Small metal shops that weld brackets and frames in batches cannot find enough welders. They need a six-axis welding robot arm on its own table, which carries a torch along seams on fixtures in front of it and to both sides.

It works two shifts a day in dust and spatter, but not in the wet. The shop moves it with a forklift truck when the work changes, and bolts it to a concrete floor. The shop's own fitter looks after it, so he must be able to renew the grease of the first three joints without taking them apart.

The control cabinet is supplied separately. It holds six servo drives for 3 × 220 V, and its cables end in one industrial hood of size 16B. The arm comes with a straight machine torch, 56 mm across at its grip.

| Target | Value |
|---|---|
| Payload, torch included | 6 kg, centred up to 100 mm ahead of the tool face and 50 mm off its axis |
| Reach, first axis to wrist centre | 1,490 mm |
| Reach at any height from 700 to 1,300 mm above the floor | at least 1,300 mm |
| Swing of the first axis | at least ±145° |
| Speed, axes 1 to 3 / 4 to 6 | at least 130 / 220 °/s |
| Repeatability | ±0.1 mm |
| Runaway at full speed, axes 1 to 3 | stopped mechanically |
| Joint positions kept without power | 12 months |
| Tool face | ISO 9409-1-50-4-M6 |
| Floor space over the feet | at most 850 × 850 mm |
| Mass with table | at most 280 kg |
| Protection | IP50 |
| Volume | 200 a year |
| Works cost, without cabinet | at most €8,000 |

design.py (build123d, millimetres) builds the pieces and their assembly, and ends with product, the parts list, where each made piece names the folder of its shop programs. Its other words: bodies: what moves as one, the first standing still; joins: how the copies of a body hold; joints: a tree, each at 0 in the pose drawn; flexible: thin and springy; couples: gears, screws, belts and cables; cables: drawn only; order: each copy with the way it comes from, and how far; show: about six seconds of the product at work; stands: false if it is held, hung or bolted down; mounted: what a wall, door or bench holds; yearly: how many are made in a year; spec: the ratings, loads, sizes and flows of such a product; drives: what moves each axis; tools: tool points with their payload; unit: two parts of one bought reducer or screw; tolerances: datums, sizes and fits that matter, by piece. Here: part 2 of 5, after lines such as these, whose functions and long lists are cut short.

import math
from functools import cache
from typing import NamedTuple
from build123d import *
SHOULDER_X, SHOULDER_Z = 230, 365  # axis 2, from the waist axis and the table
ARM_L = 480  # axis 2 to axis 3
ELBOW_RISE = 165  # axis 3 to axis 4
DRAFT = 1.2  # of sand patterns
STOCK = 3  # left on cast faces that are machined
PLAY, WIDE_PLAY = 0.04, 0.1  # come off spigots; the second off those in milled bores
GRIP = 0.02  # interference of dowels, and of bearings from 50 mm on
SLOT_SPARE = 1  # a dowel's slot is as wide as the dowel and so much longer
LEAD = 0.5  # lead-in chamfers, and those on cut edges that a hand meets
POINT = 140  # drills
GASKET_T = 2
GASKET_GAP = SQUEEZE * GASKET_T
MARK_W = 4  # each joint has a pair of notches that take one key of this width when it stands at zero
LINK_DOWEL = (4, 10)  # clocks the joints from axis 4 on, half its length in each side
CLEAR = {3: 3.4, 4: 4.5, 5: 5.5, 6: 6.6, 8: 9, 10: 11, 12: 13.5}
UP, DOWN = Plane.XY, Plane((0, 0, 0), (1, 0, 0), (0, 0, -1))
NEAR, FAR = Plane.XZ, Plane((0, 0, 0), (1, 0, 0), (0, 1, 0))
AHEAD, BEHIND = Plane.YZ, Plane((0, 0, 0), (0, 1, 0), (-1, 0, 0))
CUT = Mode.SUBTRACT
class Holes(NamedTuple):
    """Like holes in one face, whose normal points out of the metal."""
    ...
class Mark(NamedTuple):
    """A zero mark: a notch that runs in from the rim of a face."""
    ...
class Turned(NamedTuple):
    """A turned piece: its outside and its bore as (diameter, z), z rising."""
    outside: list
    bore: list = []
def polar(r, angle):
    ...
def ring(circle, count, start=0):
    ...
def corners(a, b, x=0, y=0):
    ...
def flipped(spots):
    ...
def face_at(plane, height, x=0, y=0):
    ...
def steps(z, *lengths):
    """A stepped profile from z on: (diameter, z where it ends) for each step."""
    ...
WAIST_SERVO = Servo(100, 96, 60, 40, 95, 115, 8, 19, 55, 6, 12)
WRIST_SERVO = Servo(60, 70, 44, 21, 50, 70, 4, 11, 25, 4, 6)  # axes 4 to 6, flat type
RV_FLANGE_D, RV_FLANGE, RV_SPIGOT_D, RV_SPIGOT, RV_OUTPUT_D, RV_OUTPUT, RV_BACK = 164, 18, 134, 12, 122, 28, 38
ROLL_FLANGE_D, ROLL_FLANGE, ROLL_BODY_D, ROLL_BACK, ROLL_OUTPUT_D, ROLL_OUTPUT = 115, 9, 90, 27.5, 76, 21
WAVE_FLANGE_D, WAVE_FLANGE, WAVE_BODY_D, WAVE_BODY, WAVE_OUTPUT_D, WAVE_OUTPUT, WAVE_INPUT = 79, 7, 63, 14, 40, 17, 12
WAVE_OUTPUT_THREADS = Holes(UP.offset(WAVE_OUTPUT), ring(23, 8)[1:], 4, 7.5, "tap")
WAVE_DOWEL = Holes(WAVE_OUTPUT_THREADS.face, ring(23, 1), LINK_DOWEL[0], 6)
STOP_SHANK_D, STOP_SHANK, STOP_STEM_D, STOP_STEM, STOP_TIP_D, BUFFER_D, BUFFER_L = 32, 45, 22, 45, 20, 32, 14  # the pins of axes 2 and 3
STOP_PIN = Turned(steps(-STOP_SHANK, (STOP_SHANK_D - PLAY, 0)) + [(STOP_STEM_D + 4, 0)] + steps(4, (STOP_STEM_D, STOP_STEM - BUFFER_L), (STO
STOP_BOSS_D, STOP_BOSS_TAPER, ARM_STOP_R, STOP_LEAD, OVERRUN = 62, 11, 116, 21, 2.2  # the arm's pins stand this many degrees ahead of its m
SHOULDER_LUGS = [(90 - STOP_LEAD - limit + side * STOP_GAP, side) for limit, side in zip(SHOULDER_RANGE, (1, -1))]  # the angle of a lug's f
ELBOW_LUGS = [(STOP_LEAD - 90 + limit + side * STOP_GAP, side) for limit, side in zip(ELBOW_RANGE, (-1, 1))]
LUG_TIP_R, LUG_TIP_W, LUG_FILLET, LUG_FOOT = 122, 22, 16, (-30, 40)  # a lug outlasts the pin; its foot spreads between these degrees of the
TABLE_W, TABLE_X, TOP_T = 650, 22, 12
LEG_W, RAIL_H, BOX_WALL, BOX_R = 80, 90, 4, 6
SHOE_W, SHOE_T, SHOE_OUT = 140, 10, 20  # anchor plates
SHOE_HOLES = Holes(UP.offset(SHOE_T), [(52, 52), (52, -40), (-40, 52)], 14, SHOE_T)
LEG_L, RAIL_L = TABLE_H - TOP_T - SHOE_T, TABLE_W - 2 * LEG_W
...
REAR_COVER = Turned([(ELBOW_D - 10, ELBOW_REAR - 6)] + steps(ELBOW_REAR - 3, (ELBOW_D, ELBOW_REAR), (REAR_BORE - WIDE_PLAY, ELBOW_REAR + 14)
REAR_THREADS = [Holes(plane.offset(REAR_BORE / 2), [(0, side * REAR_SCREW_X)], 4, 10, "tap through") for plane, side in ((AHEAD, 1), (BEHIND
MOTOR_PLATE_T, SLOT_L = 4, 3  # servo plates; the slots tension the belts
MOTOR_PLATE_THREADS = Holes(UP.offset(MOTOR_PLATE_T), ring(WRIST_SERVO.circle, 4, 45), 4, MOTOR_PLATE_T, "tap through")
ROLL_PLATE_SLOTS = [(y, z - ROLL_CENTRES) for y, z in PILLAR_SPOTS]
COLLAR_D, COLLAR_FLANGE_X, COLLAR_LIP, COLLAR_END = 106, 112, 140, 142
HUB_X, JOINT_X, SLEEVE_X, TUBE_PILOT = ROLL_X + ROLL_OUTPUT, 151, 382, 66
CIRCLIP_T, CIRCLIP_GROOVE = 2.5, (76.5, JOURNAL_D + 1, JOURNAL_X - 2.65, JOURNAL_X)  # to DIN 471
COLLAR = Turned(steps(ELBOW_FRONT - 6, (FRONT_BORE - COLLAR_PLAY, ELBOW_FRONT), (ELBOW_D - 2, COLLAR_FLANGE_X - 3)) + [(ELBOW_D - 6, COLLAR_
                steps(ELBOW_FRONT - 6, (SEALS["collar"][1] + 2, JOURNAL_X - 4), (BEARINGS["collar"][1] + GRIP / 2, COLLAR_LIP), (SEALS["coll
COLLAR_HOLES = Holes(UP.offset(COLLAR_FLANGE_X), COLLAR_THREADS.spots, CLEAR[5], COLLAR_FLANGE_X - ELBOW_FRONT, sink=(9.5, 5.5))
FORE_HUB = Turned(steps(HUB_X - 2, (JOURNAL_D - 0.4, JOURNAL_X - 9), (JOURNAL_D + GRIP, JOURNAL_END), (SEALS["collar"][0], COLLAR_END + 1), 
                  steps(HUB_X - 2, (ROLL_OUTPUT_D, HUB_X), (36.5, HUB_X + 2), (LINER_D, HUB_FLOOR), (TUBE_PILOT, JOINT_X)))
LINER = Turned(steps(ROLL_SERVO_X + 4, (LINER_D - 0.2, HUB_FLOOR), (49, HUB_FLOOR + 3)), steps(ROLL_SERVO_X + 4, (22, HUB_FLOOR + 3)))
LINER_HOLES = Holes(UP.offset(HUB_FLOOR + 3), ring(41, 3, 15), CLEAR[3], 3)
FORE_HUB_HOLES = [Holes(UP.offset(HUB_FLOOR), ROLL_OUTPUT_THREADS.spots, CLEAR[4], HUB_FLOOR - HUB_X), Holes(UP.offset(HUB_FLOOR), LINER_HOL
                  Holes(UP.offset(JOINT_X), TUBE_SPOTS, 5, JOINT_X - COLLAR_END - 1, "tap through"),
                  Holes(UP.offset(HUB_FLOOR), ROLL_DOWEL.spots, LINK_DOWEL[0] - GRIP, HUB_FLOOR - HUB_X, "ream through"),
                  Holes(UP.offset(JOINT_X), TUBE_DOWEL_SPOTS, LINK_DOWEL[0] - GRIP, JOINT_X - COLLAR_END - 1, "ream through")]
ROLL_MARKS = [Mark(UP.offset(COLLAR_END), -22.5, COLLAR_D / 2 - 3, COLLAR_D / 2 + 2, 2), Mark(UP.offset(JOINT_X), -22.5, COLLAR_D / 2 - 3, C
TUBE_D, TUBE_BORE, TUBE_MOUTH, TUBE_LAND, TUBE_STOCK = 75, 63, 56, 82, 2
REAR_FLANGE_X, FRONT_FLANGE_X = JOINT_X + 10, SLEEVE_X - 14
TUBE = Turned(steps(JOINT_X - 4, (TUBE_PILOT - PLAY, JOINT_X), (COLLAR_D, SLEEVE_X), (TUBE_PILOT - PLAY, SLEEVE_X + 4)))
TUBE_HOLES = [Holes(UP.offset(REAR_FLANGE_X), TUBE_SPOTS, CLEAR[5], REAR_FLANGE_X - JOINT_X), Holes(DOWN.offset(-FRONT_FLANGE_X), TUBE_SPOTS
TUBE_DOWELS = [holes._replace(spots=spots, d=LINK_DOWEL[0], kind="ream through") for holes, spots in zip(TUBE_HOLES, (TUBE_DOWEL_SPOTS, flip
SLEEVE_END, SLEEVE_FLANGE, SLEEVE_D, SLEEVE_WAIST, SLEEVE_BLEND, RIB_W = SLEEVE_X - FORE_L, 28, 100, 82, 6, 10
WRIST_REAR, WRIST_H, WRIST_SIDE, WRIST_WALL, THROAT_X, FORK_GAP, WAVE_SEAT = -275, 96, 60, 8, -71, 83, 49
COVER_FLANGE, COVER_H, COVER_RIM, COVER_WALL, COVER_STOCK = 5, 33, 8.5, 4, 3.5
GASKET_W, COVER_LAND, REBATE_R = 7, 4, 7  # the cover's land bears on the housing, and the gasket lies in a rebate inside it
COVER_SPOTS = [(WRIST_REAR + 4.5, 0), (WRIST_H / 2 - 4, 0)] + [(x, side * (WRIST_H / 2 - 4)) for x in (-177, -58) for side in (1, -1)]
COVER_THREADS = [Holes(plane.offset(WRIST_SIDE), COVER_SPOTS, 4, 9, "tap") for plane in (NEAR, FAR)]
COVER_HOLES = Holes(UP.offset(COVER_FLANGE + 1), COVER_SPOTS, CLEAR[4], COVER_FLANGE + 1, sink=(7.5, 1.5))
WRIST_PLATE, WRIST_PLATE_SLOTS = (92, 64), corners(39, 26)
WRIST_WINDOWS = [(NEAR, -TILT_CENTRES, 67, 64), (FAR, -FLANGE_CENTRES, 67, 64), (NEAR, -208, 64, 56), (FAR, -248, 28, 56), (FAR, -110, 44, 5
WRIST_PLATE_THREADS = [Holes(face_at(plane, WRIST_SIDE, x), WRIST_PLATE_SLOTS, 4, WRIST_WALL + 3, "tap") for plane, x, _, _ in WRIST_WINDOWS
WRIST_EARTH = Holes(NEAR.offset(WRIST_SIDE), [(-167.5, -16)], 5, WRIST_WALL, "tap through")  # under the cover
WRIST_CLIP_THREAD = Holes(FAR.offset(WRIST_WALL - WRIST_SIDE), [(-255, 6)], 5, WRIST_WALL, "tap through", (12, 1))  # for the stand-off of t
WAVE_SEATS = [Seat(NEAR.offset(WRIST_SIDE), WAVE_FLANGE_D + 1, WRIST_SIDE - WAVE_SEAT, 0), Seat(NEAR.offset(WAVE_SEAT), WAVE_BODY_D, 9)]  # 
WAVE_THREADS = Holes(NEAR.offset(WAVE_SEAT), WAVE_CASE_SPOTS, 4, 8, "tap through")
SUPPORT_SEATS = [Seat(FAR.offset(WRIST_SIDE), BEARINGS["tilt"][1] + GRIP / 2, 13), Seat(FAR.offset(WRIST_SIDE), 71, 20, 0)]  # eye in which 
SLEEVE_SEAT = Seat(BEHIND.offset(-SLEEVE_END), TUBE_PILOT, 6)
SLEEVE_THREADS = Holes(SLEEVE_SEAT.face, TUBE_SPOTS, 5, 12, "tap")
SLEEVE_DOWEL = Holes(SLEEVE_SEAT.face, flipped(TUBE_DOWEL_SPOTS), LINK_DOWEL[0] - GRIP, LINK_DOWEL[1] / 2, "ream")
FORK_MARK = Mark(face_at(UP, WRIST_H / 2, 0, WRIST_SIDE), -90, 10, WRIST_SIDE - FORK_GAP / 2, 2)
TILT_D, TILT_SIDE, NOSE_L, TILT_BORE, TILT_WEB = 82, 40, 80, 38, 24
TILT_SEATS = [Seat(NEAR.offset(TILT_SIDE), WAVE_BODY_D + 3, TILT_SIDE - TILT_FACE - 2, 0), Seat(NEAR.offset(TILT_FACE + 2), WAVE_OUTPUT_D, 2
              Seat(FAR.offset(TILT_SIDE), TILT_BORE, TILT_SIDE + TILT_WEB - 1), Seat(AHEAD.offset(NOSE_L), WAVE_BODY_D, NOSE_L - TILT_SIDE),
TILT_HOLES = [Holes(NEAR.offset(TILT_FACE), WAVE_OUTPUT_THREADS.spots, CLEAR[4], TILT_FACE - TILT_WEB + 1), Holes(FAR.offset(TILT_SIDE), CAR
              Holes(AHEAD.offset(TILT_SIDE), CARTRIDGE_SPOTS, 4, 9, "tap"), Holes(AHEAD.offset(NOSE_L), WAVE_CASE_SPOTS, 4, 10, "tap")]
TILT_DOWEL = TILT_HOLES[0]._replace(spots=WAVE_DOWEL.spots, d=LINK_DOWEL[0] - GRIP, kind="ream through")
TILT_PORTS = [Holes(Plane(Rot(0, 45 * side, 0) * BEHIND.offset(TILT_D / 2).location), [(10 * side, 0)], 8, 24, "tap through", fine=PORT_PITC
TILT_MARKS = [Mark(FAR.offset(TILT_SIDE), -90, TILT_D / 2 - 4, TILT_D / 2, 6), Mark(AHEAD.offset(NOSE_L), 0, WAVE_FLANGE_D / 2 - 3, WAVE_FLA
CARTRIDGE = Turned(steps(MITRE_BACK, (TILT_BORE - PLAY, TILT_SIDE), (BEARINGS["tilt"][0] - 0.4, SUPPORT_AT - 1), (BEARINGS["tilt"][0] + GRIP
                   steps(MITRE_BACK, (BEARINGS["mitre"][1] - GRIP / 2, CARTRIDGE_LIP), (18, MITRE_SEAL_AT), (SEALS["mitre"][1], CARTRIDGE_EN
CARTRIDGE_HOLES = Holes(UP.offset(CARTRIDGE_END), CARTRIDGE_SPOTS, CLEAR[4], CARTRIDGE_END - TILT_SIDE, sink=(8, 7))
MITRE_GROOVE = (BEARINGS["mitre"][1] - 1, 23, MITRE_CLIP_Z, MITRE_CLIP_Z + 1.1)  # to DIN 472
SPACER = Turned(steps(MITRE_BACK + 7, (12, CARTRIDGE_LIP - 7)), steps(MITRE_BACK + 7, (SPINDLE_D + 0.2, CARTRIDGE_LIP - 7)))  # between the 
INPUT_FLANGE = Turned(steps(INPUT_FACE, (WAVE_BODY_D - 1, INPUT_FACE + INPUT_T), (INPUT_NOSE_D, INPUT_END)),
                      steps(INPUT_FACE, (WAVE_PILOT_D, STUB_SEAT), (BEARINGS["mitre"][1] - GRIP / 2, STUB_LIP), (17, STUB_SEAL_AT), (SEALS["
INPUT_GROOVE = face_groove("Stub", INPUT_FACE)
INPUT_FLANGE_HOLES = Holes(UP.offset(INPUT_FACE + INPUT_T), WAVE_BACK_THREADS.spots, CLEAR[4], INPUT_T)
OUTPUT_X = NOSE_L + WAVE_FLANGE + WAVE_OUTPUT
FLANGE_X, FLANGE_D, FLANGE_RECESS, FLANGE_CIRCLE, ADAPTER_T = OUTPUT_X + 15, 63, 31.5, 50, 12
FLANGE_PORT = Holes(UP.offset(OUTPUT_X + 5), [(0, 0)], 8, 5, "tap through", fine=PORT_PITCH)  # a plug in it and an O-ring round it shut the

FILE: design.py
FLANGE = Turned(steps(OUTPUT_X - 2, (FLANGE_D, FLANGE_X)), steps(OUTPUT_X - 2, (WAVE_OUTPUT_D, OUTPUT_X), (FLANGE_PORT.d - FLANGE_PORT.pitch, OUTPUT_X + 5), (FLANGE_RECESS, FLANGE_X)))
FLANGE_HOLES = [Holes(UP.offset(OUTPUT_X + 5), WAVE_OUTPUT_THREADS.spots, CLEAR[4], 5), Holes(UP.offset(FLANGE_X), ring(FLANGE_CIRCLE, 4, 45), 6, 17, "tap through"),
                Holes(UP.offset(FLANGE_X), [polar(FLANGE_CIRCLE / 2, -90)], 6, 9, "ream"), Holes(UP.offset(OUTPUT_X + 5), WAVE_DOWEL.spots, LINK_DOWEL[0] - GRIP, 5, "ream through")]
FLANGE_MARK = Mark(UP.offset(FLANGE_X), 0, FLANGE_D / 2 - 3, FLANGE_D / 2, 12)
ADAPTER_X = FLANGE_X + ADAPTER_T
ADAPTER = Turned(steps(FLANGE_X - 5, (FLANGE_RECESS - PLAY, FLANGE_X), (FLANGE_D, FLANGE_X + 6)) + [(FLANGE_CIRCLE + 2, ADAPTER_X)])
CLAMP_SPOTS, TONGUE_W, TONGUE = [(-5.5, -2), (5.5, -2)], 20, 2  # the clamp's tongue lies in a slot of the adapter
ADAPTER_HOLES = [Holes(UP.offset(ADAPTER_X), FLANGE_HOLES[1].spots, CLEAR[6], ADAPTER_T, sink=(11, 6.5)), Holes(UP.offset(ADAPTER_X), FLANGE_HOLES[2].spots, 6 - GRIP, ADAPTER_T, "ream through"),
                 Holes(UP.offset(ADAPTER_X), CLAMP_SPOTS, 5, ADAPTER_T + 5, "tap through")]
TORCH_ANGLE, TORCH_OFFSET, TORCH_D, TORCH_TOP, TORCH_TIP = 58, 65, 56, 66, -163  # the angle is from axis 6
CLAMP_D, CLAMP_T, CLAMP_ARM, CLAMP_EAR, CLAMP_EAR_W, SLIT = 70, 30, 24, 50, 26, 3
CLAMP_ROOT = Plane((-TORCH_OFFSET, 0, 0), (0, 1, 0), (-math.sin(math.radians(TORCH_ANGLE)), 0, math.cos(math.radians(TORCH_ANGLE))))
CLAMP_HOLES = Holes(Plane(CLAMP_ROOT.offset(-34).location * DOWN.location), CLAMP_SPOTS, CLEAR[5], 34, sink=(9.5, 24))
EAR_HOLE = Holes(AHEAD.offset(CLAMP_EAR_W / 2), [(CLAMP_EAR - 8, 0)], CLEAR[6], (CLAMP_EAR_W - SLIT) / 2)
EAR_THREAD = Holes(AHEAD.offset(-SLIT / 2), EAR_HOLE.spots, 6, EAR_HOLE.depth, "tap through")


# ================================================================ features
def rod(d, start, end, on=UP, mode=Mode.ADD):
    """A cylinder along the normal of a plane."""
    with Locations(on.offset(start)):
        Cylinder(d / 2, end - start, align=(Align.CENTER, Align.CENTER, Align.MIN), mode=mode)


def block(xs, ys, zs, on=UP, mode=Mode.ADD):
    with Locations(on.location * Pos(xs[0], ys[0], zs[0])):
        Box(xs[1] - xs[0], ys[1] - ys[0], zs[1] - zs[0], align=Align.MIN, mode=mode)


def outline(points, on=UP, radius=0):
    """A polygon; a corner (x, y, r) has its own radius."""
    with BuildSketch(on) as sketch:
        Polygon(*[p[:2] for p in points], align=None)
        for x, y, *own in points:
            if r := own[0] if own else radius:
                fillet(sketch.vertices().sort_by_distance((x, y, 0))[0], r)
    face = sketch.sketch.face()
    return face if face.normal_at().dot(on.z_dir) > 0 else -face


def panel(length, width, radius, on=UP, x=0, y=0):
    return outline(corners(length / 2, width / 2, x, y), on, radius)


def spin(profile, on=UP, mode=Mode.ADD):
    """Revolves (diameter, z) or (diameter, z, corner radius) about the normal of a plane."""
    section = outline([(d / 2, z, *r) for d, z, *r in profile], Plane(on.location * Rot(90, 0, 0)))
    revolve(section, Axis(on.origin, on.z_dir), mode=mode)


def drafted(section, front, back, edge=0, draft=DRAFT):
    """A prism that tapers both ways from its section in the parting plane, with rounded outer edges."""
    normal = section.normal_at()
    with BuildPart() as prism:
        for face, depth in ((section, front), (-section, back)):
            extrude(face, amount=depth, taper=draft)
        if edge:
            ends = prism.faces().sort_by(Axis((0, 0, 0), normal))
            fillet(ends[0].edges() + ends[-1].edges(), edge)
    return prism.part


def pocket(section, front, back, edge):
    """A cored room with rounded edges, both ways from its section."""
    normal = section.normal_at()
    with BuildPart() as room:
        extrude(section.moved(Location(-normal * back)), amount=front + back, dir=normal)
        ends = room.faces().sort_by(Axis((0, 0, 0), normal))
        fillet(ends[0].edges() + ends[-1].edges(), edge)
    return room.part


def fold(leg, thickness):
    """A bend and the leg that stands on it."""
    x, side, shape = leg
    (y0, _), (y1, _) = sorted((shape[0], shape[-1]))
    revolve(outline([(y0, 0), (y1, 0), (y1, thickness), (y0, thickness)], AHEAD.offset(x)), Axis((x, 0, 2 * thickness), (0, -side, 0)), 90)
    extrude(outline(shape, AHEAD.offset(x + side * thickness)), amount=side * thickness)


def drilled_depth(holes):
    """How deep the drill's full diameter goes."""
    return holes.depth + {"tap": 2.5 * holes.pitch, "ream": 2}.get(holes.kind, 0)


def drill_size(holes):
    return {"tap": holes.d - holes.pitch, "ream": round(holes.d - 0.2, 1)}.get(holes.kind.split()[0], holes.d)


def drill(*sets):
    for holes in sets:
        size, deep, (sink_d, sink) = drill_size(holes), drilled_depth(holes), holes.sink
        profile = [(0, 0), *steps(0, (sink_d, -sink))] if sink else [(0, 0)]
        if holes.d:
            profile += steps(-sink, (holes.d, -holes.depth))
        if deep > holes.depth:
            profile += steps(-holes.depth, (size, -deep))
        tip = size / 2 / math.tan(math.radians(POINT / 2)) * ("through" not in holes.kind)
        with BuildPart() as bit:
            spin(profile + [(0, profile[-1][1] - tip)])
        with Locations([holes.face.location * Pos(*spot) for spot in holes.spots]):
            add(bit.part, mode=CUT)


def bore(*seats):
    for face, d, depth, lead in seats:
        spin([(0, 0), (d + 2 * lead, 0), *[(d, -lead)] * bool(lead), (d, -depth), (0, -depth)], face, CUT)


def skim(face, d, height=8):
    """Faces a round pad."""
    rod(d, 0, height, face, CUT)


def rim(shape, face):
    """The outer edge of the shape's flat face in that plane, the one nearest to its origin."""
    flats = shape.faces().filter_by(face).filter_by(lambda flat: abs(face.to_local_coords(flat.center()).Z) < 0.01)
    return flats.sort_by_distance(face.origin)[0].outer_wire()


def break_rims(part, *faces):
    for face in faces:
        chamfer(rim(part, face).edges(), LEAD)


def groove(inside, outside, start, end):
    spin(steps(start, (inside, end)) + steps(end, (outside, start)), mode=CUT)


def slot_outlines(holes, inset=0):
    """Slots for dowels, each pointing at the middle of its face."""
    with BuildSketch(holes.face) as slots:
        for x, y in holes.spots:
            with Locations((x, y)):
                SlotOverall(holes.d + SLOT_SPARE - 2 * inset, holes.d - 2 * inset, rotation=math.degrees(math.atan2(y, x)))
    return slots.sketch


def slot(*sets):
    for holes in sets:
        extrude(slot_outlines(holes), amount=holes.depth, dir=-holes.face.z_dir, mode=CUT)


def notch(*marks):
    for face, angle, inner, outer, depth in marks:
        with BuildSketch(face) as mark:
            with Locations(polar((inner + outer + MARK_W) / 2, angle)):
                SlotOverall(outer + MARK_W - inner, MARK_W, rotation=angle)
        extrude(mark.sketch, amount=-depth, mode=CUT)


def chamfered(profile, inside=False, closed=False):
    """The profile with a lead-in on each square edge that stands out."""
    sign, out = -1 if inside else 1, []
    ends = [(profile[0][0] - sign * 9, profile[0][1]), *profile, (profile[-1][0] - sign * 9, profile[-1][1])]
    for k, (before, (d, z), after) in enumerate(zip(ends, ends[1:], ends[2:])):
        size = LEAD if d > 12 else 0.3
        if before[1] == z and sign * (d - before[0]) > 2.5 * size and after[0] == d and not (closed and k == 0):
            out += [(d - 2 * sign * size, z), (d, z + size)]
        elif after[1] == z and sign * (d - after[0]) > 2.5 * size and before[0] == d:
            out += [(d, z - size), (d - 2 * sign * size, z)]
        else:
            out.append((d, z))
    return out


def contours(piece):
    """Outside and bore of a turned piece, with their chamfers."""
    blind = bool(piece.bore) and piece.bore[0][1] > piece.outside[0][1]
    return chamfered(piece.outside), chamfered(piece.bore, True, blind) if piece.bore else []


def turn(piece):
    outside, inside = contours(piece)
    spin([(0, outside[0][1]), *outside, (0, outside[-1][1])])
    if inside:
        spin([(0, inside[0][1]), *inside, (0, inside[-1][1])], mode=CUT)


def flank(module, teeth, backlash, count=6):
    """(radius, half the angle of the gap) up one flank of an involute tooth."""
    pitch_r, pressure = module * teeth / 2, math.radians(20)
    base_r, root_r, tip_r = pitch_r * math.cos(pressure), pitch_r - 1.25 * module, pitch_r + 1.1 * module
    involute = lambda r: math.tan(a := math.acos(min(1, base_r / r))) - a
    half = (math.pi * module / 2 + backlash) / (2 * pitch_r) - involute(pitch_r)
    return [(r := root_r + (tip_r - root_r) * k / count, half + involute(r)) for k in range(count + 1)]


def cut_teeth(teeth, start, end):
    side = [(r * math.cos(a), r * math.sin(a)) for r, a in flank(GEAR_MODULE, teeth, BACKLASH)]
    with BuildSketch() as gap:
        with BuildLine():
            Spline(side)
            Spline(flipped(side))
            Line(side[0], flipped(side)[0])
            Line(side[-1], flipped(side)[-1])
        make_face()
    with BuildSketch(UP.offset(start)) as gaps:
        with Locations([Rot(0, 0, (k + 0.5) * 360 / teeth) for k in range(teeth)]):
            add(gap.sketch)
    extrude(gaps.sketch, amount=end - start, dir=(0, 0, 1), mode=CUT)


# ================================================================ table
def table_blank():
    with BuildPart() as blank:
        extrude(panel(TABLE_W, TABLE_W, BOX_R), amount=TOP_T)
    return blank.part


def make_table_top():
    with BuildPart() as top:
        add(table_blank())
        break_rims(top, UP, UP.offset(TOP_T))
        drill(TOP_THREADS, TOP_DOWELS)
    return top.part


def box_section(width, height, length):
    with BuildPart() as tube:
        with BuildSketch():
            RectangleRounded(width, height, BOX_R)
            RectangleRounded(width - 2 * BOX_WALL, height - 2 * BOX_WALL, BOX_R - BOX_WALL, mode=CUT)
        extrude(amount=length / 2, both=True)
    return tube.part


def make_leg():
    return box_section(LEG_W, LEG_W, LEG_L)


def make_rail():
    return box_section(LEG_W, RAIL_H, RAIL_L)


def make_shoe():
    with BuildPart() as shoe:
        extrude(panel(SHOE_W, SHOE_W, 10), amount=SHOE_T)
        drill(SHOE_HOLES)
    return shoe.part


# ================================================================ base
def on_slope(along, above):
    point = SLOPE.from_local_coords((along, 0, above))
    return point.X, point.Z


def box_profile(rear, above, bottom, top):
    """Side view of the connector box, whose slope lies so far above the connector's face."""
    x, z = on_slope(0, above)
    return [(rear, bottom, 0), (-120, bottom, 0), (-120, top, 0), (x + top - z, top, 6), (rear, z + rear - x, 6)]


@cache
def base_casting():
    """The outside as cast; the mould parts on the plane y = 0, and a core forms the rim's face."""
    half, under = FOOT_W / 2, -5.5
    with BuildPart() as foot:
        add(drafted(outline([(-half - 1, under), (half + 1, under), (half + 1, FOOT_T), (-half - 1, FOOT_T)], NEAR), half + 1, half + 1))
        tips = [(x, y, FOOT_R) for x, y in corners(half * (1 - math.tan(math.radians(DRAFT))), half)]
        extrude(outline([(half, 0), *tips[:2], (-half, 0), *tips[2:]], UP.offset(under)), amount=FOOT_T - under, mode=Mode.INTERSECT)
    with BuildPart() as base:
        spin([(0, 10), (BARREL_D, 10), (BARREL_D, BAND_Z - 6, 5), (BAND_D, BAND_Z, 3), (BAND_D, RIM_Z - 1.5, 3), (RIM_D, RIM_Z, 2), (RIM_D, BASE_H + STOCK), (0, BASE_H + STOCK)])
        add(foot.part)
        add(drafted(outline(box_profile(BOX_X, 4.5, under, BAND_Z - 1), NEAR), BOX_W / 2, BOX_W / 2, 5))
        fillet(base.edges(Select.NEW).filter_by_position(Axis.Z, 0, BASE_H), 6)
        spin([(0, 10), (BARREL_D + 6, 10), (BARREL_D + 6, FOOT_T - 4), (BARREL_D + 3, FOOT_T + 1), (BARREL_D - 1, FOOT_T + 9), (0, FOOT_T + 9)])  # blend into the foot
        extrude(panel(*STOP_PAD, STOP_THREADS.face.offset(STOCK)), amount=STOP_R - STOP_THREADS.face.origin.Y - 10, taper=-DRAFT)
    return base.part


def drain_bead():
    """Leaves the metal round the grease gallery."""
    rod(DRAIN_BEAD_D, DECK_FACE_D / 2 + 2, BARREL_D / 2 - 3, face_at(FAR, 0, 0, -DRAIN_Z), CUT)


@cache
def base_rooms():
    """The cored rooms under and over the deck"""
    inner, under = BARREL_D - 2 * BARREL_WALL, DECK_Z - DECK_T
    with BuildPart() as lower:
        spin([(0, -8), (inner, -8), (inner, under, 8), (DECK_BOSS_D + 10, under, 6), (DECK_BOSS_D - 14, DECK_UNDER - STOCK), (0, DECK_UNDER - STOCK)])
        for angle in (45, 135, 225, 315):  # ribs toward the bolts
            rib = outline([(DECK_FACE_D / 2 + 2, under + 1), (DECK_FACE_D / 2 + 2, under - 13), (inner / 2 + 1, under - 60), (inner / 2 + 1, under + 1)], Plane(Rot(0, 0, angle) * NEAR.location))
            extrude(rib, amount=4, both=True, mode=CUT)
            fillet(lower.edges(Select.NEW), 3)
        with BuildPart(mode=Mode.PRIVATE) as box:
            add(pocket(outline(box_profile(BOX_X + BARREL_WALL, -8, -20, BAND_Z - 11), NEAR), BOX_W / 2 - 8, BOX_W / 2 - 8, 4))
            rod(BARREL_D, -30, BASE_H, mode=CUT)
            fillet(box.edges(Select.NEW), 3)
            block((-400, 0), (-100, 100), (-30, -8), mode=CUT)
        add(box.part)
        extrude(outline([(-55, -8), (55, -8), (55, 105, 15), (-55, 105, 15)], AHEAD.offset(-190)), amount=60)  # harness door
        extrude(panel(*SLOPE_WINDOW, 10, SLOPE.offset(-14)), amount=22)
        drain_bead()
    with BuildPart() as upper:
        top = HUB_SEAT.face.origin.Z + STOCK
        cored = RECESS_D - 2 * STOCK
        spin([(0, top), (DECK_BOSS_D, top), (DECK_BOSS_D + 4, DECK_Z, 4), (inner, DECK_Z, 8), (inner, RECESS_Z, 3), (cored, RECESS_Z, 2.5), (cored, BASE_H + 8), (0, BASE_H + 8)])
        drain_bead()
    return lower.part, upper.part


def make_base():
    with BuildPart() as base:
        add(base_casting())
        add(base_rooms(), mode=CUT)
        skim(DOWN, 700)
        skim(UP.offset(BASE_H), RIM_D + 10)
        skim(HUB_SEAT.face, DECK_BOSS_D + 10)
        skim(DECK_HOLES.face, DECK_FACE_D)
        block((-120, SLOPE_END), (-BOX_W, BOX_W), (0, 6), SLOPE, CUT)
        skim(STOP_THREADS.face, 2 * STOP_PAD[0])
        break_rims(base, UP.offset(BASE_H), STOP_THREADS.face)
        extrude(panel(*STOP_SLOT, STOP_THREADS.face), amount=-STOP_SLOT_DEPTH, mode=CUT)
        bore(HUB_SEAT, PIPE_SEAT, DECK_PASSAGE, RECESS_SEAT)
        drill(FOOT_HOLES, FOOT_DOWELS, DECK_HOLES, DRAIN_PORT, DRAIN_GALLERY, DRAIN_THREAD, EARTH_THREAD, SLOPE_THREADS, STOP_THREADS)
        slot(DECK_SLOT)
        notch(BASE_MARK)
    return base.part


def turned_piece(piece, *holes, marks=()):
    with BuildPart() as part:
        turn(piece)
        drill(*holes)
        notch(*marks)
    return part.part


def waist_stop_outline():
    """The flange, the neck that fills the slot's length, and the tongue, which tapers so that it bends along its length."""
    neck, (length, _, height) = (STOP_SLOT[0] - WIDE_PLAY) / 2, STOP_FLANGE
    half = [(length / 2, height, 2), (length / 2, 0), (neck, 0), (neck, -STOP_NECK, 1), (TONGUE_ROOT / 2, -STOP_NECK, TONGUE_R), (TONGUE_TIP / 2, STOP_CUSHION[0] - TONGUE_L), (TONGUE_TIP / 2, -TONGUE_L)]
    return outline(half + [(-x, *rest) for x, *rest in half[::-1]], NEAR)


def make_waist_stop():
    length, width, _ = STOP_FLANGE
    with BuildPart() as stop:
        extrude(waist_stop_outline(), amount=width / 2, both=True)
        for ys in ((TONGUE_T / 2, width), (-width, -TONGUE_T / 2)):
            block((-length, length), ys, (-TONGUE_L, 0), mode=CUT)
        drill(STOP_HOLES)
    return stop.part


def make_stop_pin():
    with BuildPart() as pin:
        turn(STOP_PIN)
        groove(*STOP_GROOVE)
    return pin.part


def make_cable_pipe():
    with BuildPart() as pipe:
        turn(PIPE)
        groove(PIPE_GROOVE_D, PIPE_FLANGE_D, PIPE_CORD_Z - PIPE_GROOVE_W / 2, PIPE_CORD_Z + PIPE_GROOVE_W / 2)
    return pipe.part


def make_connector_plate():
    with BuildPart() as plate:
        extrude(panel(PLATE_L, PLATE_W, 6), amount=PLATE_T)
        extrude(panel(*SOCKET_CUT, 2), amount=PLATE_T, mode=CUT)
        rod(HOLDER_THREAD + 0.5, 0, PLATE_T, face_at(UP, 0, *HOLDER_AT), CUT)
        drill(PLATE_HOLES, SOCKET_THREADS, BOARD_THREADS, HARNESS_BRACKET_THREADS)
    return plate.part


def flat_gasket(outside, inside, holes):
    with BuildPart() as gasket:
        with BuildSketch():
            add(outside)
            add(inside, mode=CUT)
            with Locations(holes.spots):
                Circle(holes.d / 2, mode=CUT)
        extrude(amount=GASKET_T)
    return gasket.part


def make_plate_gasket():
    return flat_gasket(panel(PLATE_L, PLATE_W, 6), panel(*SLOPE_WINDOW, 10), PLATE_HOLES)


def make_harness_bracket():
    with BuildPart() as bracket:
        extrude(outline(HARNESS_WEB), amount=PLATE_T)
        fold(HARNESS_LEG, PLATE_T)
        drill(HARNESS_BRACKET_HOLES, HARNESS_CLIP_THREAD)
    return bracket.part


def make_backup_board():
    with BuildPart() as board:
        Box(BOARD_L, BOARD_W, BOARD_T, align=(Align.CENTER, Align.CENTER, Align.MIN))
        with Locations(BOARD_SPOTS):
            Hole(1.6)
    return board.part


# ================================================================ turret
def drum_pads(x, z):
    """The two faces of a drum that are machined, as cast."""
    for face, d, root, top in ((face_at(NEAR, 0, x, z), 179, DRUM_NEAR - 3.1, DRUM_NEAR + STOCK), (face_at(FAR, 0, x, -z), 176, DRUM_FAR - 5.1, DRUM_FAR + STOCK)):
        spin([(0, 0), (d + 6, 0), (d + 6, root), (d, root, 2.8), (d - 1, top), (0, top)], face)


def stop_lugs(x, z, lugs):
    """The two lugs on a drum's rim that the arm's stop pin meets"""
    for angle, side in lugs:
        toe, heel = (polar(DRUM_D / 2 - 3, foot * side) for foot in LUG_FOOT)
        section = outline([toe, (DRUM_D / 2 + 3, 0, LUG_FILLET), (LUG_TIP_R, 0, 3), (LUG_TIP_R, LUG_TIP_W * side, 6), heel], Plane(face_at(NEAR, 0, x, z).location * Rot(0, 0, angle)))
        add(drafted(section, DRUM_NEAR - 6, 6, 2))


def drum_room(x, z):
    """The cored grease room behind a reducer"""
    mouth = RV_SPIGOT_D - 2 * STOCK
    with BuildPart() as room:
        spin([(0, DRUM_NEAR + 6), (mouth, DRUM_NEAR + 6), (mouth, DRUM_NEAR - 24), (DRUM_ROOM_D, DRUM_NEAR - 32, 8), (DRUM_ROOM_D, 21 - DRUM_FAR, 12),
              (38, 21 - DRUM_FAR), (38, -DRUM_FAR - 6), (0, -DRUM_FAR - 6)], face_at(NEAR, 0, x, z))
    return room.part


def machine_drum(part, seats, threads, mark):
    skim(seats[0].face, DRUM_D - 4, 4)
    skim(seats[1].face, 180, 4)
    break_rims(part, seats[0].face, seats[1].face)
    bore(*seats)
    drill(*threads)
    notch(mark)


def slope_z(x, inset=0):
    """Height of the bracket's back, which runs up to the drum at a tangent."""
    a = math.radians(WEDGE_SLOPE)
    return SHOULDER_Z + (DRUM_D / 2 - inset) / math.cos(a) + (x - SHOULDER_X) * math.tan(a)

@cache
def turret_casting():
    """The outside as cast; the mould parts on the plane y = 0."""
    under, reach, drum = TURRET_Z - 5.5, TURRET_FLANGE_D / 2 + 6, Vector(SHOULDER_X, SHOULDER_Z)
    chin = Vector(TURRET_FLANGE_D / 2 - 8, TURRET_Z + 3)
    lower = math.degrees(math.atan2((drum - chin).Y, (drum - chin).X) - math.asin(DRUM_D / 2 / (drum - chin).length)) - 90
    toe = SHOULDER_X - (slope_z(SHOULDER_X) - TURRET_STEP_Z) / math.tan(math.radians(WEDGE_SLOPE))
    with BuildSketch(NEAR) as bracket:
        with BuildLine():
            arc = ThreePointArc(*[drum + Vector(*polar(DRUM_D / 2, a)) for a in (lower, 30, 90 + WEDGE_SLOPE)])
            Polyline(arc @ 1, (ROOF_X + 8, slope_z(ROOF_X + 8)), (ROOF_X + 8, chin.Y), chin, arc @ 0)
        make_face()
    with BuildPart() as turret:
        spin([(0, under), (TURRET_FLANGE_D, under), (TURRET_FLANGE_D, TURRET_FLANGE_Z + 0.5), (TURRET_D, TURRET_FLANGE_Z + 3, 2), (TURRET_D, TURRET_TOP, 5), (0, TURRET_TOP)])
        block((-36, 38), (-TURRET_D / 2 - 2, 0), (TURRET_FLANGE_Z, TURRET_TOP))  # name plate pad
        add(drafted(outline([(-reach, under), (reach, under), (reach, TURRET_TOP), (TURRET_STEP_X, TURRET_TOP, 8), (TURRET_STEP_X - 12, TURRET_STEP_Z, 8), (-reach, TURRET_STEP_Z)], NEAR), reach, reach), mode=Mode.INTERSECT)
        with BuildPart():  # pad for a label
            extrude(panel(28, 40, 2, NEAR, -118, 253), amount=TURRET_D / 2, taper=DRAFT)
            rod(TURRET_D + 6, TURRET_Z, TURRET_TOP, mode=Mode.INTERSECT)
        add(drafted(outline([(PAD_X[0], CHAMBER_Z), (TURRET_STEP_X + 10, CHAMBER_Z), (TURRET_STEP_X + 10, TURRET_TOP), (PAD_X[0], TURRET_TOP)], NEAR), PAD_W / 2, PAD_W / 2))
        add(drafted(outline([(toe, TURRET_STEP_Z), (toe, TURRET_FLANGE_Z), (WEDGE_X, TURRET_FLANGE_Z), (WEDGE_X, slope_z(WEDGE_X, 1), 6)], NEAR), WEDGE_W / 2, WEDGE_W / 2, 3))
        add(drafted(outline([(WEDGE_X - 18, TURRET_FLANGE_Z - 2), (WEDGE_X + 1, TURRET_FLANGE_Z - 2), (WEDGE_X + 1, slope_z(WEDGE_X, 3), 6), (WEDGE_X - 18, slope_z(WEDGE_X - 18, 3))], NEAR), WEDGE_W / 2 + 6, WEDGE_W / 2 + 6, 3))  # ribs
        face = bracket.sketch.face()
        add(drafted(face if face.normal_at().Y < 0 else -face, DRUM_NEAR - 3, DRUM_FAR - 5, 3))
        drum_pads(SHOULDER_X, SHOULDER_Z)
        stop_lugs(SHOULDER_X, SHOULDER_Z, SHOULDER_LUGS)
    return turret.part


def turret_window():
    """Where the conduit leaves the bracket, under the drum."""
    with BuildSketch(NEAR) as window:
        Polygon((WEDGE_X + 3, 238), (166, 238), (216, 264), (WEDGE_X + 3, 330), align=None)
        with Locations((SHOULDER_X, SHOULDER_Z)):
            Circle(DRUM_D / 2 + 1, mode=CUT)
        fillet(window.vertices(), 3)
    return window.sketch.face()


@cache
def turret_rooms():
    """Cored: the gear chamber, the harness's way through the bracket, and the drum."""
    with BuildPart() as chamber:
        inner = TURRET_D - 2 * TURRET_WALL - 4
        rod(inner, TURRET_Z - 8, TURRET_TOP)
        roof = TURRET_TOP - TURRET_WALL - 4
        section = [(-inner, 0, 0), (CHAMBER_X, 0, 0), (CHAMBER_X, roof), (TURRET_STEP_X + 6, roof), (TURRET_STEP_X - 8, CHAMBER_Z), (-inner, CHAMBER_Z, 0)]
        extrude(outline(section, NEAR, 8), amount=inner, both=True, mode=Mode.INTERSECT)
        with BuildPart(mode=CUT):
            spin([(0, CHAMBER_Z - STOCK), (82, CHAMBER_Z - STOCK), (88, roof + 1), (0, roof + 1)])  # boss of the gear's bearing
            rod(POST_D - 4, CHAMBER_Z + 6, roof + 1, face_at(UP, 0, *POST_AT))  # bosses that keep the threads blind
            extrude(panel(28, 46, 11, UP.offset(CHAMBER_Z + 6), TURRET_EARTH.spots[1][0] - 3, TURRET_EARTH.spots[1][1]), amount=roof - CHAMBER_Z - 5)
        fillet(chamber.edges(Select.NEW), 2.5)
        for eyes in EYE_THREADS:
            for seat in eyes.seats(eyes.sink[1]):
                spin([(0, -eyes.depth - 12), (26, -eyes.depth - 12, 6), (30, 0), (0, 0)], Plane(seat), CUT)
    with BuildPart() as way:
        wall, front = WEDGE_WALL, CHAMBER_X + TURRET_WALL
        floor = TURRET_FLANGE_Z + 4
        hollow = outline([(front, floor), (160, floor), (212, 259), (212, 278), (180, 290), (150, 323), (138, 365), (138, slope_z(138, wall)), (front, slope_z(front, wall))], NEAR, 5)
        add(pocket(hollow, DRUM_NEAR - 14, DRUM_FAR - 17, 3))
        extrude(turret_window().moved(Pos(0, -20, 0)), amount=DRUM_NEAR - 16, dir=(0, -1, 0))
        back = [(-8, TURRET_TOP + 0.5), (WEDGE_X - wall, TURRET_TOP + 0.5), (WEDGE_X - wall, slope_z(WEDGE_X - wall, wall + 1)), (ROOF_X, slope_z(ROOF_X, wall + 1)), (ROOF_X, slope_z(ROOF_X, -4)), (-8, slope_z(-8, -8))]
        extrude(outline(back, NEAR), amount=WEDGE_W / 2 - wall, both=True)
    return chamber.part, way.part, drum_room(SHOULDER_X, SHOULDER_Z)


def make_turret():
    with BuildPart() as turret:
        add(turret_casting())
        add(turret_rooms(), mode=CUT)
        skim(TURRET_DOWELS.face, TURRET_FLANGE_D + 10)
        break_rims(turret, TURRET_DOWELS.face)
        skim(GEAR_BEARING_SEATS[0].face, 88, 4)
        extrude(outline([(PAD_X[0] - 12, -PAD_W / 2 - 1), (PAD_X[1], -PAD_W / 2 - 1, 9), (PAD_X[1], PAD_W / 2 + 1, 9), (PAD_X[0] - 12, PAD_W / 2 + 1)], UP.offset(PAD_Z)), amount=6, mode=CUT)
        bore(*WAIST_SERVO_SEATS, *PIPE_SEAL_SEATS, *GEAR_BEARING_SEATS)
        drill(TURRET_HOLES, TURRET_PIN_HOLE, WAIST_SERVO_THREADS, POST_THREAD, TURRET_EARTH, NIPPLE_THREAD, VENT_THREAD, *EYE_THREADS)
        slot(TURRET_SLOT)
        notch(TURRET_MARK)
        machine_drum(turret, SHOULDER_SEATS, SHOULDER_THREADS, SHOULDER_MARK)
    return turret.part


def make_turntable_ring():
    with BuildPart() as turntable:
        turn(RING)
        groove(*RING_GROOVE)
        groove(*FELT_GROOVE)
        drill(*RING_HOLES)
    return turntable.part


def make_centre_gear():
    with BuildPart() as gear:
        turn(GEAR)
        cut_teeth(GEAR_TEETH, GEAR_Z, GEAR_TOP)
        drill(GEAR_HOLES)
    return gear.part


def make_waist_pinion():
    with BuildPart() as pinion:
        turn(PINION)
        cut_teeth(PINION_TEETH, 0, PINION_FACE)
        block((0, KEYWAY_TO), (-WAIST_SERVO.key / 2, WAIST_SERVO.key / 2), (0, PINION_L), mode=CUT)  # keyway to DIN 6885
    return pinion.part


def make_cable_post():
    with BuildPart() as post:
        turn(POST)
        block((-POST_D, POST_D), (POST_FLAT, POST_D), POST_SEAT, mode=CUT)
        drill(POST_THREADS)
    return post.part


def make_cable_bar():
    with BuildPart() as bar:
        extrude(panel(BAR_L, BAR_W, 3, x=BAR_L / 2 - 12), amount=BAR_T)
        drill(BAR_HOLES, CLIP_THREAD)
    return bar.part


# ================================================================ lower arm
def arm_side_view(inset):
    """The front of the arm falls away toward both ends."""
    end = -ARM_HUB_D / 2 - 1.5
    shoulder = [(0, end, 0), (inset - ARM_TIP, end, 0), (inset - ARM_TIP - 20, 0, 150), (inset - ARM_FRONT, 56, 80)]
    elbow = [(0, end, 0), (inset - ELBOW_RIM, end, 0), (inset - ELBOW_RIM, RIM_RAMP[0] + inset / 2, 14 + inset), (inset - ARM_FRONT, RIM_RAMP[1] + inset / 2, 24 - inset)]
    return outline(shoulder + [(y, ARM_L - z, r) for y, z, r in elbow[::-1]], AHEAD)


@cache
def stop_ears():
    """The two ears on the back of the arm that hold its stop pins"""
    ears = []
    for hub, side in zip(ARM_HUBS, (1, -1)):
        parting = Plane(hub * Pos(0, 0, BEAM_BACK) * Rot(0, 0, 90 - side * STOP_LEAD) * Pos(ARM_STOP_R, 0))
        with BuildPart() as ear:
            with BuildSketch(parting):
                Circle(STOP_BOSS_D / 2)
            extrude(amount=ARM_BACK + STOP_SHANK + 6 - BEAM_BACK, taper=STOP_BOSS_TAPER)
            fillet(ear.faces().sort_by(Axis(parting.origin, parting.z_dir))[-1].edges(), 5)
            with BuildSketch(parting) as web:  # behind the beam it runs into the hub
                with Locations((-15, 0)):
                    SlotCenterToCenter(30, STOP_BOSS_D)
            extrude(-web.sketch.face(), amount=BEAM_BACK - ARM_BACK + STOCK, taper=STOP_BOSS_TAPER)
        ears.append(ear.part)
    return ears


@cache
def arm_casting():
    """The outside as cast; the mould parts at the back of the beam."""
    parting, r = NEAR.offset(BEAM_BACK), ARM_HUB_D / 2 + 0.5
    with BuildSketch(parting) as plan:
        with Locations((0, 0), (0, ARM_L)):
            Circle(r)
        with Locations((0, ARM_L / 2)):
            Rectangle(ARM_W + 2, ARM_L)
        fillet(plan.vertices().filter_by(lambda v: abs(abs(v.X) - ARM_W / 2 - 1) < 0.01), 14)
    with BuildPart() as arm:
        extrude(plan.sketch, amount=ARM_FRONT + 2 - BEAM_BACK, taper=DRAFT)
        extrude(arm_side_view(0), amount=r + 1, both=True, mode=Mode.INTERSECT)
        front = arm.edges().filter_by(lambda e: e.bounding_box().max.Y < 1 - ELBOW_RIM)
        fillet(front.filter_by(Axis.X, reverse=True), 7)
        for hub in ARM_HUBS:
            spin([(0, ARM_BACK - STOCK), (ARM_HUB_D - 4, ARM_BACK - STOCK), (2 * r, BEAM_BACK), (0, BEAM_BACK)], Plane(hub))
        add(stop_ears())
        extrude(-panel(*PANEL[:2], 6, NEAR.offset(ARM_FRONT), 0, ARM_L / 2 + 10), amount=PANEL[2], taper=30, mode=CUT)
    return arm.part


@cache
def arm_room():
    """One core forms both screw pockets and the conduit's channel between them."""
    with BuildPart() as room:
        extrude(panel(ARM_W - 2 * ARM_WALL, ARM_FRONT - BEAM_BACK - 2 * ARM_WALL, 10, y=-(ARM_FRONT + BEAM_BACK) / 2), amount=ARM_L)
        extrude(arm_side_view(ARM_WALL), amount=ARM_W, both=True, mode=Mode.INTERSECT)
        add(stop_ears(), mode=CUT)
        for hub in ARM_HUBS:
            rod(POCKET_D - 2 * STOCK, POCKET_FLOOR + STOCK, ARM_FRONT + 2, Plane(hub))
    return room.part


def make_lower_arm():
    """The casting is solution treated and aged to T6 before it is machined."""
    with BuildPart() as arm:
        add(arm_casting())
        add(arm_room(), mode=CUT)
        skim(HUB_BACKS[0], 4 * ARM_L)
        break_rims(arm, *HUB_BACKS)
        for floor in HUB_FLOORS:
            skim(floor, POCKET_D, ARM_FRONT)
        bore(*ARM_SEATS, *ARM_STOPS)
        drill(*ARM_HOLES, *ARM_GREASE, *PORT_SEATS, ARM_EARTH, ARM_STOP_THREADS, TEE_HOLES)
        slot(*ARM_SLOTS)
        notch(*ARM_MARKS)
    return arm.part


def make_hub_disc():
    with BuildPart() as disc:
        rod(POCKET_D - 1, 0, DISC_T)
        for holes, d in ((ARM_HOLES[0], CLEAR[8]), (ARM_SLOTS[0], CLEAR[6]), (ARM_GREASE[0], CLEAR[10]), (ARM_EARTH, CLEAR[5])):
            with Locations(holes.spots):
                Hole(d / 2)
    return disc.part


# ================================================================ elbow
@cache
def elbow_casting():
    """The outside as cast; the mould parts on the plane y = 0."""
    rear, front, grow = ELBOW_REAR - 4.5, ELBOW_FRONT + 4.5, 2 * JBOX_Y * math.tan(math.radians(DRAFT))
    with BuildPart() as elbow:
        rod(ELBOW_D, rear - 1, front + 1, AHEAD)
        add(drafted(outline([(rear - 4, 30), (HUMP_X + 48, 30), (HUMP_X + 48, HUMP_Z - 36), (HUMP_X, HUMP_Z, 6), (rear - 4, HUMP_Z)], NEAR), HUMP_W / 2, HUMP_W / 2, 5))
        fillet(elbow.edges(Select.NEW).filter_by_position(Axis.X, rear, front), 6)
        add(drafted(outline([(rear, -120), (front, -120), (front, 120), (rear, 120)], NEAR), 90, 90), mode=Mode.INTERSECT)
        extrude(panel(JBOX_L + grow, JBOX_H + grow, 8, NEAR, JBOX_X, JBOX_Z), amount=JBOX_Y + STOCK, taper=DRAFT)
        fillet(elbow.edges(Select.NEW), 4)
        with BuildSketch(NEAR) as neck:
            with Locations((0, -ELBOW_RISE)):
                Circle(DRUM_D / 2)
            Polygon((-86, -135), (76, -110), (88, -40), (-98, -40), align=None)
            fillet(neck.vertices().filter_by_position(Axis.Y, -140, -100), 30)
        add(drafted(neck.sketch.face(), DRUM_NEAR - 3, DRUM_FAR - 5, 3))
        fillet(elbow.edges(Select.NEW), 4)
        drum_pads(0, -ELBOW_RISE)
        stop_lugs(0, -ELBOW_RISE, ELBOW_LUGS)
    return elbow.part


@cache
def elbow_rooms():
    """Cored: barrel, hump and junction box as one room, and the drum with its neck"""
    inner, wall = ELBOW_D - 2 * ELBOW_WALL, ELBOW_WALL
    with BuildPart() as room:
        spin([(0, ELBOW_REAR - 7), (REAR_BORE - 2 * STOCK, ELBOW_REAR - 7), (REAR_BORE - 2 * STOCK, ELBOW_REAR + 14), (inner, ELBOW_REAR + 20), (inner, BULKHEAD_X - 2, 5), (ROLL_BODY_D - 2 * STOCK, BULKHEAD_X - 2),
              (ROLL_BODY_D - 2 * STOCK, ROLL_X + STOCK), (FRONT_BORE - 2 * STOCK, ROLL_X + STOCK), (FRONT_BORE - 2 * STOCK, ELBOW_FRONT + 7), (0, ELBOW_FRONT + 7)], AHEAD)
        add(pocket(outline([(ELBOW_REAR + 21, 20), (BULKHEAD_X - 8, 20), (BULKHEAD_X - 8, HUMP_Z - 20), (HUMP_X - 2, HUMP_Z - wall), (ELBOW_REAR + 21, HUMP_Z - wall)], NEAR, 6), HUMP_W / 2 - wall, HUMP_W / 2 - wall, 4))
        with BuildSketch(NEAR.offset(20)) as box:
            with Locations((JBOX_X - 1, JBOX_Z)):
                Rectangle(JBOX_L - 2 * wall - 2, JBOX_H - 2 * wall)
            with Locations(LID_THREADS.spots):
                Circle(7, mode=CUT)
            fillet(box.vertices(), 3)
        extrude(amount=JBOX_Y + 6 - 20)
    with BuildPart() as neck:
        add(pocket(outline([(-76, -140), (66, -120), (72, -79), (-84, -79)], NEAR, 10), DRUM_NEAR - 12, DRUM_FAR - 14, 6))
        rod(RV_FLANGE_D + 4, DRUM_NEAR - 24, DRUM_NEAR, face_at(NEAR, 0, 0, -ELBOW_RISE), CUT)  # metal round the threads
        rod(RV_FLANGE_D + 4, DRUM_FAR - 21, DRUM_FAR, face_at(FAR, 0, 0, ELBOW_RISE), CUT)
        add(drum_room(0, -ELBOW_RISE))
    return room.part, neck.part


def make_elbow_housing():
    with BuildPart() as elbow:
        add(elbow_casting())
        add(elbow_rooms(), mode=CUT)
        skim(REAR_SEAT.face, 240)
        skim(ROLL_SEATS[0].face, ELBOW_D + 10)
        skim(LID_THREADS.face, 400)
        break_rims(elbow, REAR_SEAT.face, ROLL_SEATS[0].face, LID_THREADS.face)
        bore(REAR_SEAT, *ROLL_SEATS)
        drill(LID_THREADS, ROLL_THREADS, COLLAR_THREADS, PILLAR_THREADS, PILLAR_FACES, *REAR_HOLES, *SERVO_LEAD_HOLES, GLAND_HOLE)
        machine_drum(elbow, ELBOW_SEATS, ELBOW_THREADS, ELBOW_MARK)
    return elbow.part


def make_junction_lid():
    with BuildPart() as lid:
        extrude(panel(JBOX_L, JBOX_H, 4), amount=LID_T)
        drill(LID_HOLES)
    return lid.part


def make_lid_gasket():
    return flat_gasket(panel(JBOX_L, JBOX_H, 4), panel(JBOX_L - 16, JBOX_H - 16, 20), LID_HOLES)


def make_lead_bracket():
    with BuildPart() as bracket:
        extrude(outline(BRACKET_WEB), amount=BRACKET_T)
        for leg in BRACKET_LEGS:
            fold(leg, BRACKET_T)
        drill(BRACKET_HOLES, COUPLER_HOLES, BRACKET_CLIP_THREAD)
    return bracket.part


def make_rear_cover():
    return turned_piece(REAR_COVER, *REAR_THREADS)


def servo_plate(shape, slots, screw, angle):
    with BuildPart() as plate:
        with BuildSketch():
            add(shape)
            Circle(WRIST_SERVO.pilot / 2 + 0.15, mode=CUT)
            with Locations(slots):
                SlotCenterToCenter(SLOT_L, CLEAR[screw], rotation=angle, mode=CUT)
        extrude(amount=MOTOR_PLATE_T)
        drill(MOTOR_PLATE_THREADS)
    return plate.part


def make_roll_servo_plate():
    half = [(18, -33), (40, -49), (59, -49), (59, -33), (45, -8), (32, -4), (32, 31)]
    return servo_plate(outline(half + [(-x, y) for x, y in half[::-1]], radius=3), ROLL_PLATE_SLOTS, 5, 90)


def make_wrist_servo_plate():
    return servo_plate(panel(*WRIST_PLATE, 5), WRIST_PLATE_SLOTS, 4, 0)


# ================================================================ forearm
def make_collar():
    return turned_piece(COLLAR, COLLAR_HOLES, marks=ROLL_MARKS[:1])


def make_forearm_hub():
    with BuildPart() as hub:
        turn(FORE_HUB)
        groove(*CIRCLIP_GROOVE)
        drill(*FORE_HUB_HOLES)
        notch(ROLL_MARKS[1])
    return hub.part


def make_liner():
    return turned_piece(LINER, LINER_HOLES)


@cache
def tube_casting():
    """The outside as cast; the mould parts on the plane y = 0."""
    across, rear, front = COLLAR_D + 2 * TUBE_STOCK, REAR_FLANGE_X + TUBE_STOCK, FRONT_FLANGE_X - TUBE_STOCK
    start, end = TUBE.outside[0][1] - TUBE_STOCK - 1, TUBE.outside[-1][1] + TUBE_STOCK + 1
    with BuildPart() as tube:
        spin([(0, start - 1), (across, start - 1), (across, rear), (TUBE_LAND, rear + 1), (TUBE_D, rear + 7, 10), (TUBE_D, front - 5, 5), (TUBE_LAND, front - 1), (across, front), (across, end + 1), (0, end + 1)])
        add(drafted(outline([(-across, start), (across, start), (across, end), (-across, end)], NEAR), across, across), mode=Mode.INTERSECT)
    return tube.part


@cache
def tube_room():
    with BuildPart() as room:
        spin([(0, JOINT_X - 10), (TUBE_MOUTH, JOINT_X - 10), (TUBE_MOUTH, JOINT_X + 4), (TUBE_BORE, REAR_FLANGE_X + 12, 10),
              (TUBE_BORE, FRONT_FLANGE_X - 10, 10), (TUBE_MOUTH, SLEEVE_X - 4), (TUBE_MOUTH, SLEEVE_X + 10), (0, SLEEVE_X + 10)])
    return room.part


def make_forearm_tube():
    """The casting is solution treated and aged to T6 before it is machined."""
    with BuildPart() as tube:
        turn(TUBE)
        add(tube_casting(), mode=Mode.INTERSECT)
        add(tube_room(), mode=CUT)
        groove(TUBE_LAND, 2 * COLLAR_D, REAR_FLANGE_X, FRONT_FLANGE_X)
        break_rims(tube, *[holes.face for holes in TUBE_HOLES])
        drill(*TUBE_HOLES, *TUBE_DOWELS)
    return tube.part


# ================================================================ wrist
def wrist_outline(inset, on=UP, radius=5):
    """The side of the wrist: square at the rear, round about axis 5."""
    r = WRIST_H / 2 - inset
    with BuildSketch(on) as side:
        with BuildLine():
            Polyline((0, r), (WRIST_REAR + inset, r), (WRIST_REAR + inset, -r), (0, -r))
            ThreePointArc((0, -r), (r, 0), (0, r))
        make_face()
        fillet(side.vertices().group_by(Axis.X)[0], radius)
    return side.sketch.face()


def sleeve_ribs(on):
    """The section of the sleeve's eight ribs; the slanted ones are filled out toward the parting plane"""
    top, root, half = SLEEVE_D / 2 - 0.5, SLEEVE_WAIST / 2 - 5, RIB_W / 2
    slanted = [tuple(Vector(r, across).rotate(Axis.Z, 45))[:2] for r, across in ((top, -half), (top, half), (root, half + 1))]
    quarter = [(top, half - 0.5), (slanted[0][0] + 1, half + 1), *slanted, (half + 1, root), (half - 0.5, top)]
    upper = [(top + 0.2, 0), *quarter, *[(-x, y) for x, y in quarter[::-1]]]
    return outline(upper + [(-x, -y) for x, y in upper], on)


@cache
def wrist_casting():
    """The outside as cast; the mould parts on the plane z = 0."""
    end, waist_x, side = SLEEVE_END - 4, SLEEVE_END + SLEEVE_FLANGE, WRIST_SIDE + 3.5
    cone_x = WRIST_REAR - 2 * SLEEVE_BLEND
    with BuildPart() as blend:  # of the sleeve into the housing's rear
        spin([(0, cone_x + 1), (SLEEVE_D - 1, cone_x + 1), (SLEEVE_D + 1, WRIST_REAR - 1, SLEEVE_BLEND), (SLEEVE_D + 16, WRIST_REAR + 2), (SLEEVE_D + 16, WRIST_REAR + 6), (0, WRIST_REAR + 6)], AHEAD)
        block((cone_x, 0), (-side, side), (-WRIST_H / 2, WRIST_H / 2), mode=Mode.INTERSECT)
    with BuildPart() as sleeve:
        spin([(0, end), (COLLAR_D, end), (COLLAR_D, waist_x - 4, 2), (SLEEVE_WAIST, waist_x + 1, 3), (SLEEVE_D, cone_x), (SLEEVE_D, THROAT_X - 24), (SLEEVE_D - 12, THROAT_X - 4), (0, THROAT_X - 4)], AHEAD)
        extrude(sleeve_ribs(AHEAD.offset(waist_x - 5)), amount=cone_x + 6 - waist_x)
        add(blend.part)
        add(drafted(outline([(end + 0.1, -70), (0, -70), (0, 70), (end + 0.1, 70)]), 60, 60), mode=Mode.INTERSECT)
    with BuildPart() as wrist:
        extrude(wrist_outline(0, NEAR), amount=side + 1, both=True)
        gap = FORK_GAP / 2
        plan = [(WRIST_REAR + 0.1, -side), (70, -side), (70, -gap), (THROAT_X, -gap, 14), (THROAT_X, gap, 14), (70, gap), (70, side), (WRIST_REAR + 0.1, side)]
        add(drafted(outline(plan), WRIST_H / 2 + 2, WRIST_H / 2 + 2), mode=Mode.INTERSECT)
        add(sleeve.part)
    return wrist.part

@cache
def wrist_rooms():
    """Cored: the servos' room with its windows and the sleeve's bore, and the eyes of the fork"""
    with BuildPart() as room:
        length = THROAT_X - 7 - WRIST_REAR - 11
        add(pocket(panel(length, WRIST_H - 2 * WRIST_WALL, 6, NEAR, THROAT_X - 7 - length / 2), WRIST_SIDE - WRIST_WALL, WRIST_SIDE - WRIST_WALL, 4))
        spin([(0, SLEEVE_END - 7), (TUBE_PILOT - 2 * STOCK, SLEEVE_END - 7), (TUBE_PILOT - 2 * STOCK, SLEEVE_END + 8), (74, SLEEVE_END + 58), (74, WRIST_REAR + 20), (0, WRIST_REAR + 20)], AHEAD)
        for plane, x, length, height in WRIST_WINDOWS:
            extrude(panel(length, height, 5, plane.offset(WRIST_SIDE - 16), x), amount=22)
    with BuildPart() as eyes:
        rod(WAVE_BODY_D - 2 * STOCK, -WRIST_SIDE - 6, WRIST_SIDE + 6, NEAR)
    return room.part, eyes.part


def make_wrist_housing():
    with BuildPart() as wrist:
        add(wrist_casting())
        add(wrist_rooms(), mode=CUT)
        for plane in (NEAR, FAR):
            skim(plane.offset(WRIST_SIDE), 600)
        skim(SLEEVE_SEAT.face, COLLAR_D + 10)
        bore(*WAVE_SEATS, *SUPPORT_SEATS, SLEEVE_SEAT)
        drill(*COVER_THREADS, *WRIST_PLATE_THREADS, WRIST_EARTH, WRIST_CLIP_THREAD, WAVE_THREADS, SLEEVE_THREADS, SLEEVE_DOWEL)
        notch(FORK_MARK)
    return wrist.part


@cache
def cover_room():
    """The cored hollow for the belt"""
    with BuildPart() as hollow:
        extrude(wrist_outline(COVER_RIM + COVER_WALL, UP.offset(-COVER_STOCK), 6), amount=COVER_H - COVER_WALL + COVER_STOCK, taper=4)
        fillet(hollow.faces().sort_by(Axis.Z)[-1].edges(), 3.5)
    return hollow.part


@cache
def cover_casting():
    """The outside as cast; the mould parts at the underside of the flange."""
    with BuildPart() as crown:
        extrude(wrist_outline(COVER_RIM, UP.offset(COVER_FLANGE), 10), amount=COVER_H - COVER_FLANGE, taper=5)
        fillet(crown.faces().sort_by(Axis.Z)[-1].edges(), 7)
    with BuildPart() as cover:
        extrude(wrist_outline(0, UP.offset(-COVER_STOCK)), amount=COVER_FLANGE + COVER_STOCK, taper=2)
        add(crown.part)
        fillet(cover.edges().filter_by_position(Axis.Z, COVER_FLANGE - 0.01, COVER_FLANGE + 0.01).filter_by(Edge.is_interior), 2)
    return cover.part


def make_wrist_cover():
    with BuildPart() as cover:
        add(cover_casting())
        add(cover_room(), mode=CUT)
        skim(DOWN, 600)
        extrude(wrist_outline(COVER_LAND, UP, REBATE_R), amount=GASKET_GAP, dir=(0, 0, 1), mode=CUT)
        drill(COVER_HOLES)
    return cover.part


def make_cover_gasket():
    with BuildPart() as gasket:
        with BuildSketch():
            add(wrist_outline(COVER_LAND + 0.2, UP, REBATE_R))
            add(wrist_outline(COVER_LAND + GASKET_W), mode=CUT)
            with Locations(COVER_SPOTS):  # it passes inside the screws
                Circle(CLEAR[4] / 2, mode=CUT)
        extrude(amount=GASKET_T)
    return gasket.part


@cache
def tilt_casting():
    """The outside as cast; the mould parts on the plane z = 0."""
    side, nose = TILT_SIDE + 3.5, NOSE_L + 3.5
    with BuildPart() as body:
        rod(TILT_D, -side - 1, side + 1, NEAR)
        rod(WAVE_FLANGE_D, 0, nose + 1, AHEAD)
        fillet(body.edges(Select.NEW), 3)
        add(drafted(outline([(-60, -side), (nose, -side), (nose, side), (-60, side)]), 50, 50), mode=Mode.INTERSECT)
    return body.part


@cache
def tilt_room():
    with BuildPart() as room:
        rod(TILT_BORE - 2 * STOCK, STOCK + 1 - TILT_WEB, TILT_SIDE + 6, FAR)
        rod(TILT_BORE - 2 * STOCK - 2, 0, NOSE_L, AHEAD)
        rod(WAVE_BODY_D - 2 * STOCK, TILT_SIDE + STOCK, NOSE_L + 6, AHEAD)
    return room.part


def make_tilt_body():
    with BuildPart() as body:
        add(tilt_casting())
        for plane in (NEAR, FAR):
            skim(plane.offset(TILT_SIDE), TILT_D + 6)
        skim(AHEAD.offset(NOSE_L), TILT_D + 6)
        bore(*TILT_SEATS)
        drill(*TILT_HOLES, TILT_DOWEL, *TILT_PORTS)
        notch(*TILT_MARKS)
    return body.part


def make_cartridge():
    with BuildPart() as cartridge:
        turn(CARTRIDGE)
        groove(*MITRE_GROOVE)
        drill(CARTRIDGE_HOLES)
    return cartridge.part


def make_input_flange():
    with BuildPart() as flange:
        turn(INPUT_FLANGE)
        groove(*INPUT_GROOVE)
        drill(INPUT_FLANGE_HOLES)
    return flange.part


def make_bearing_spacer():
    return turned_piece(SPACER)
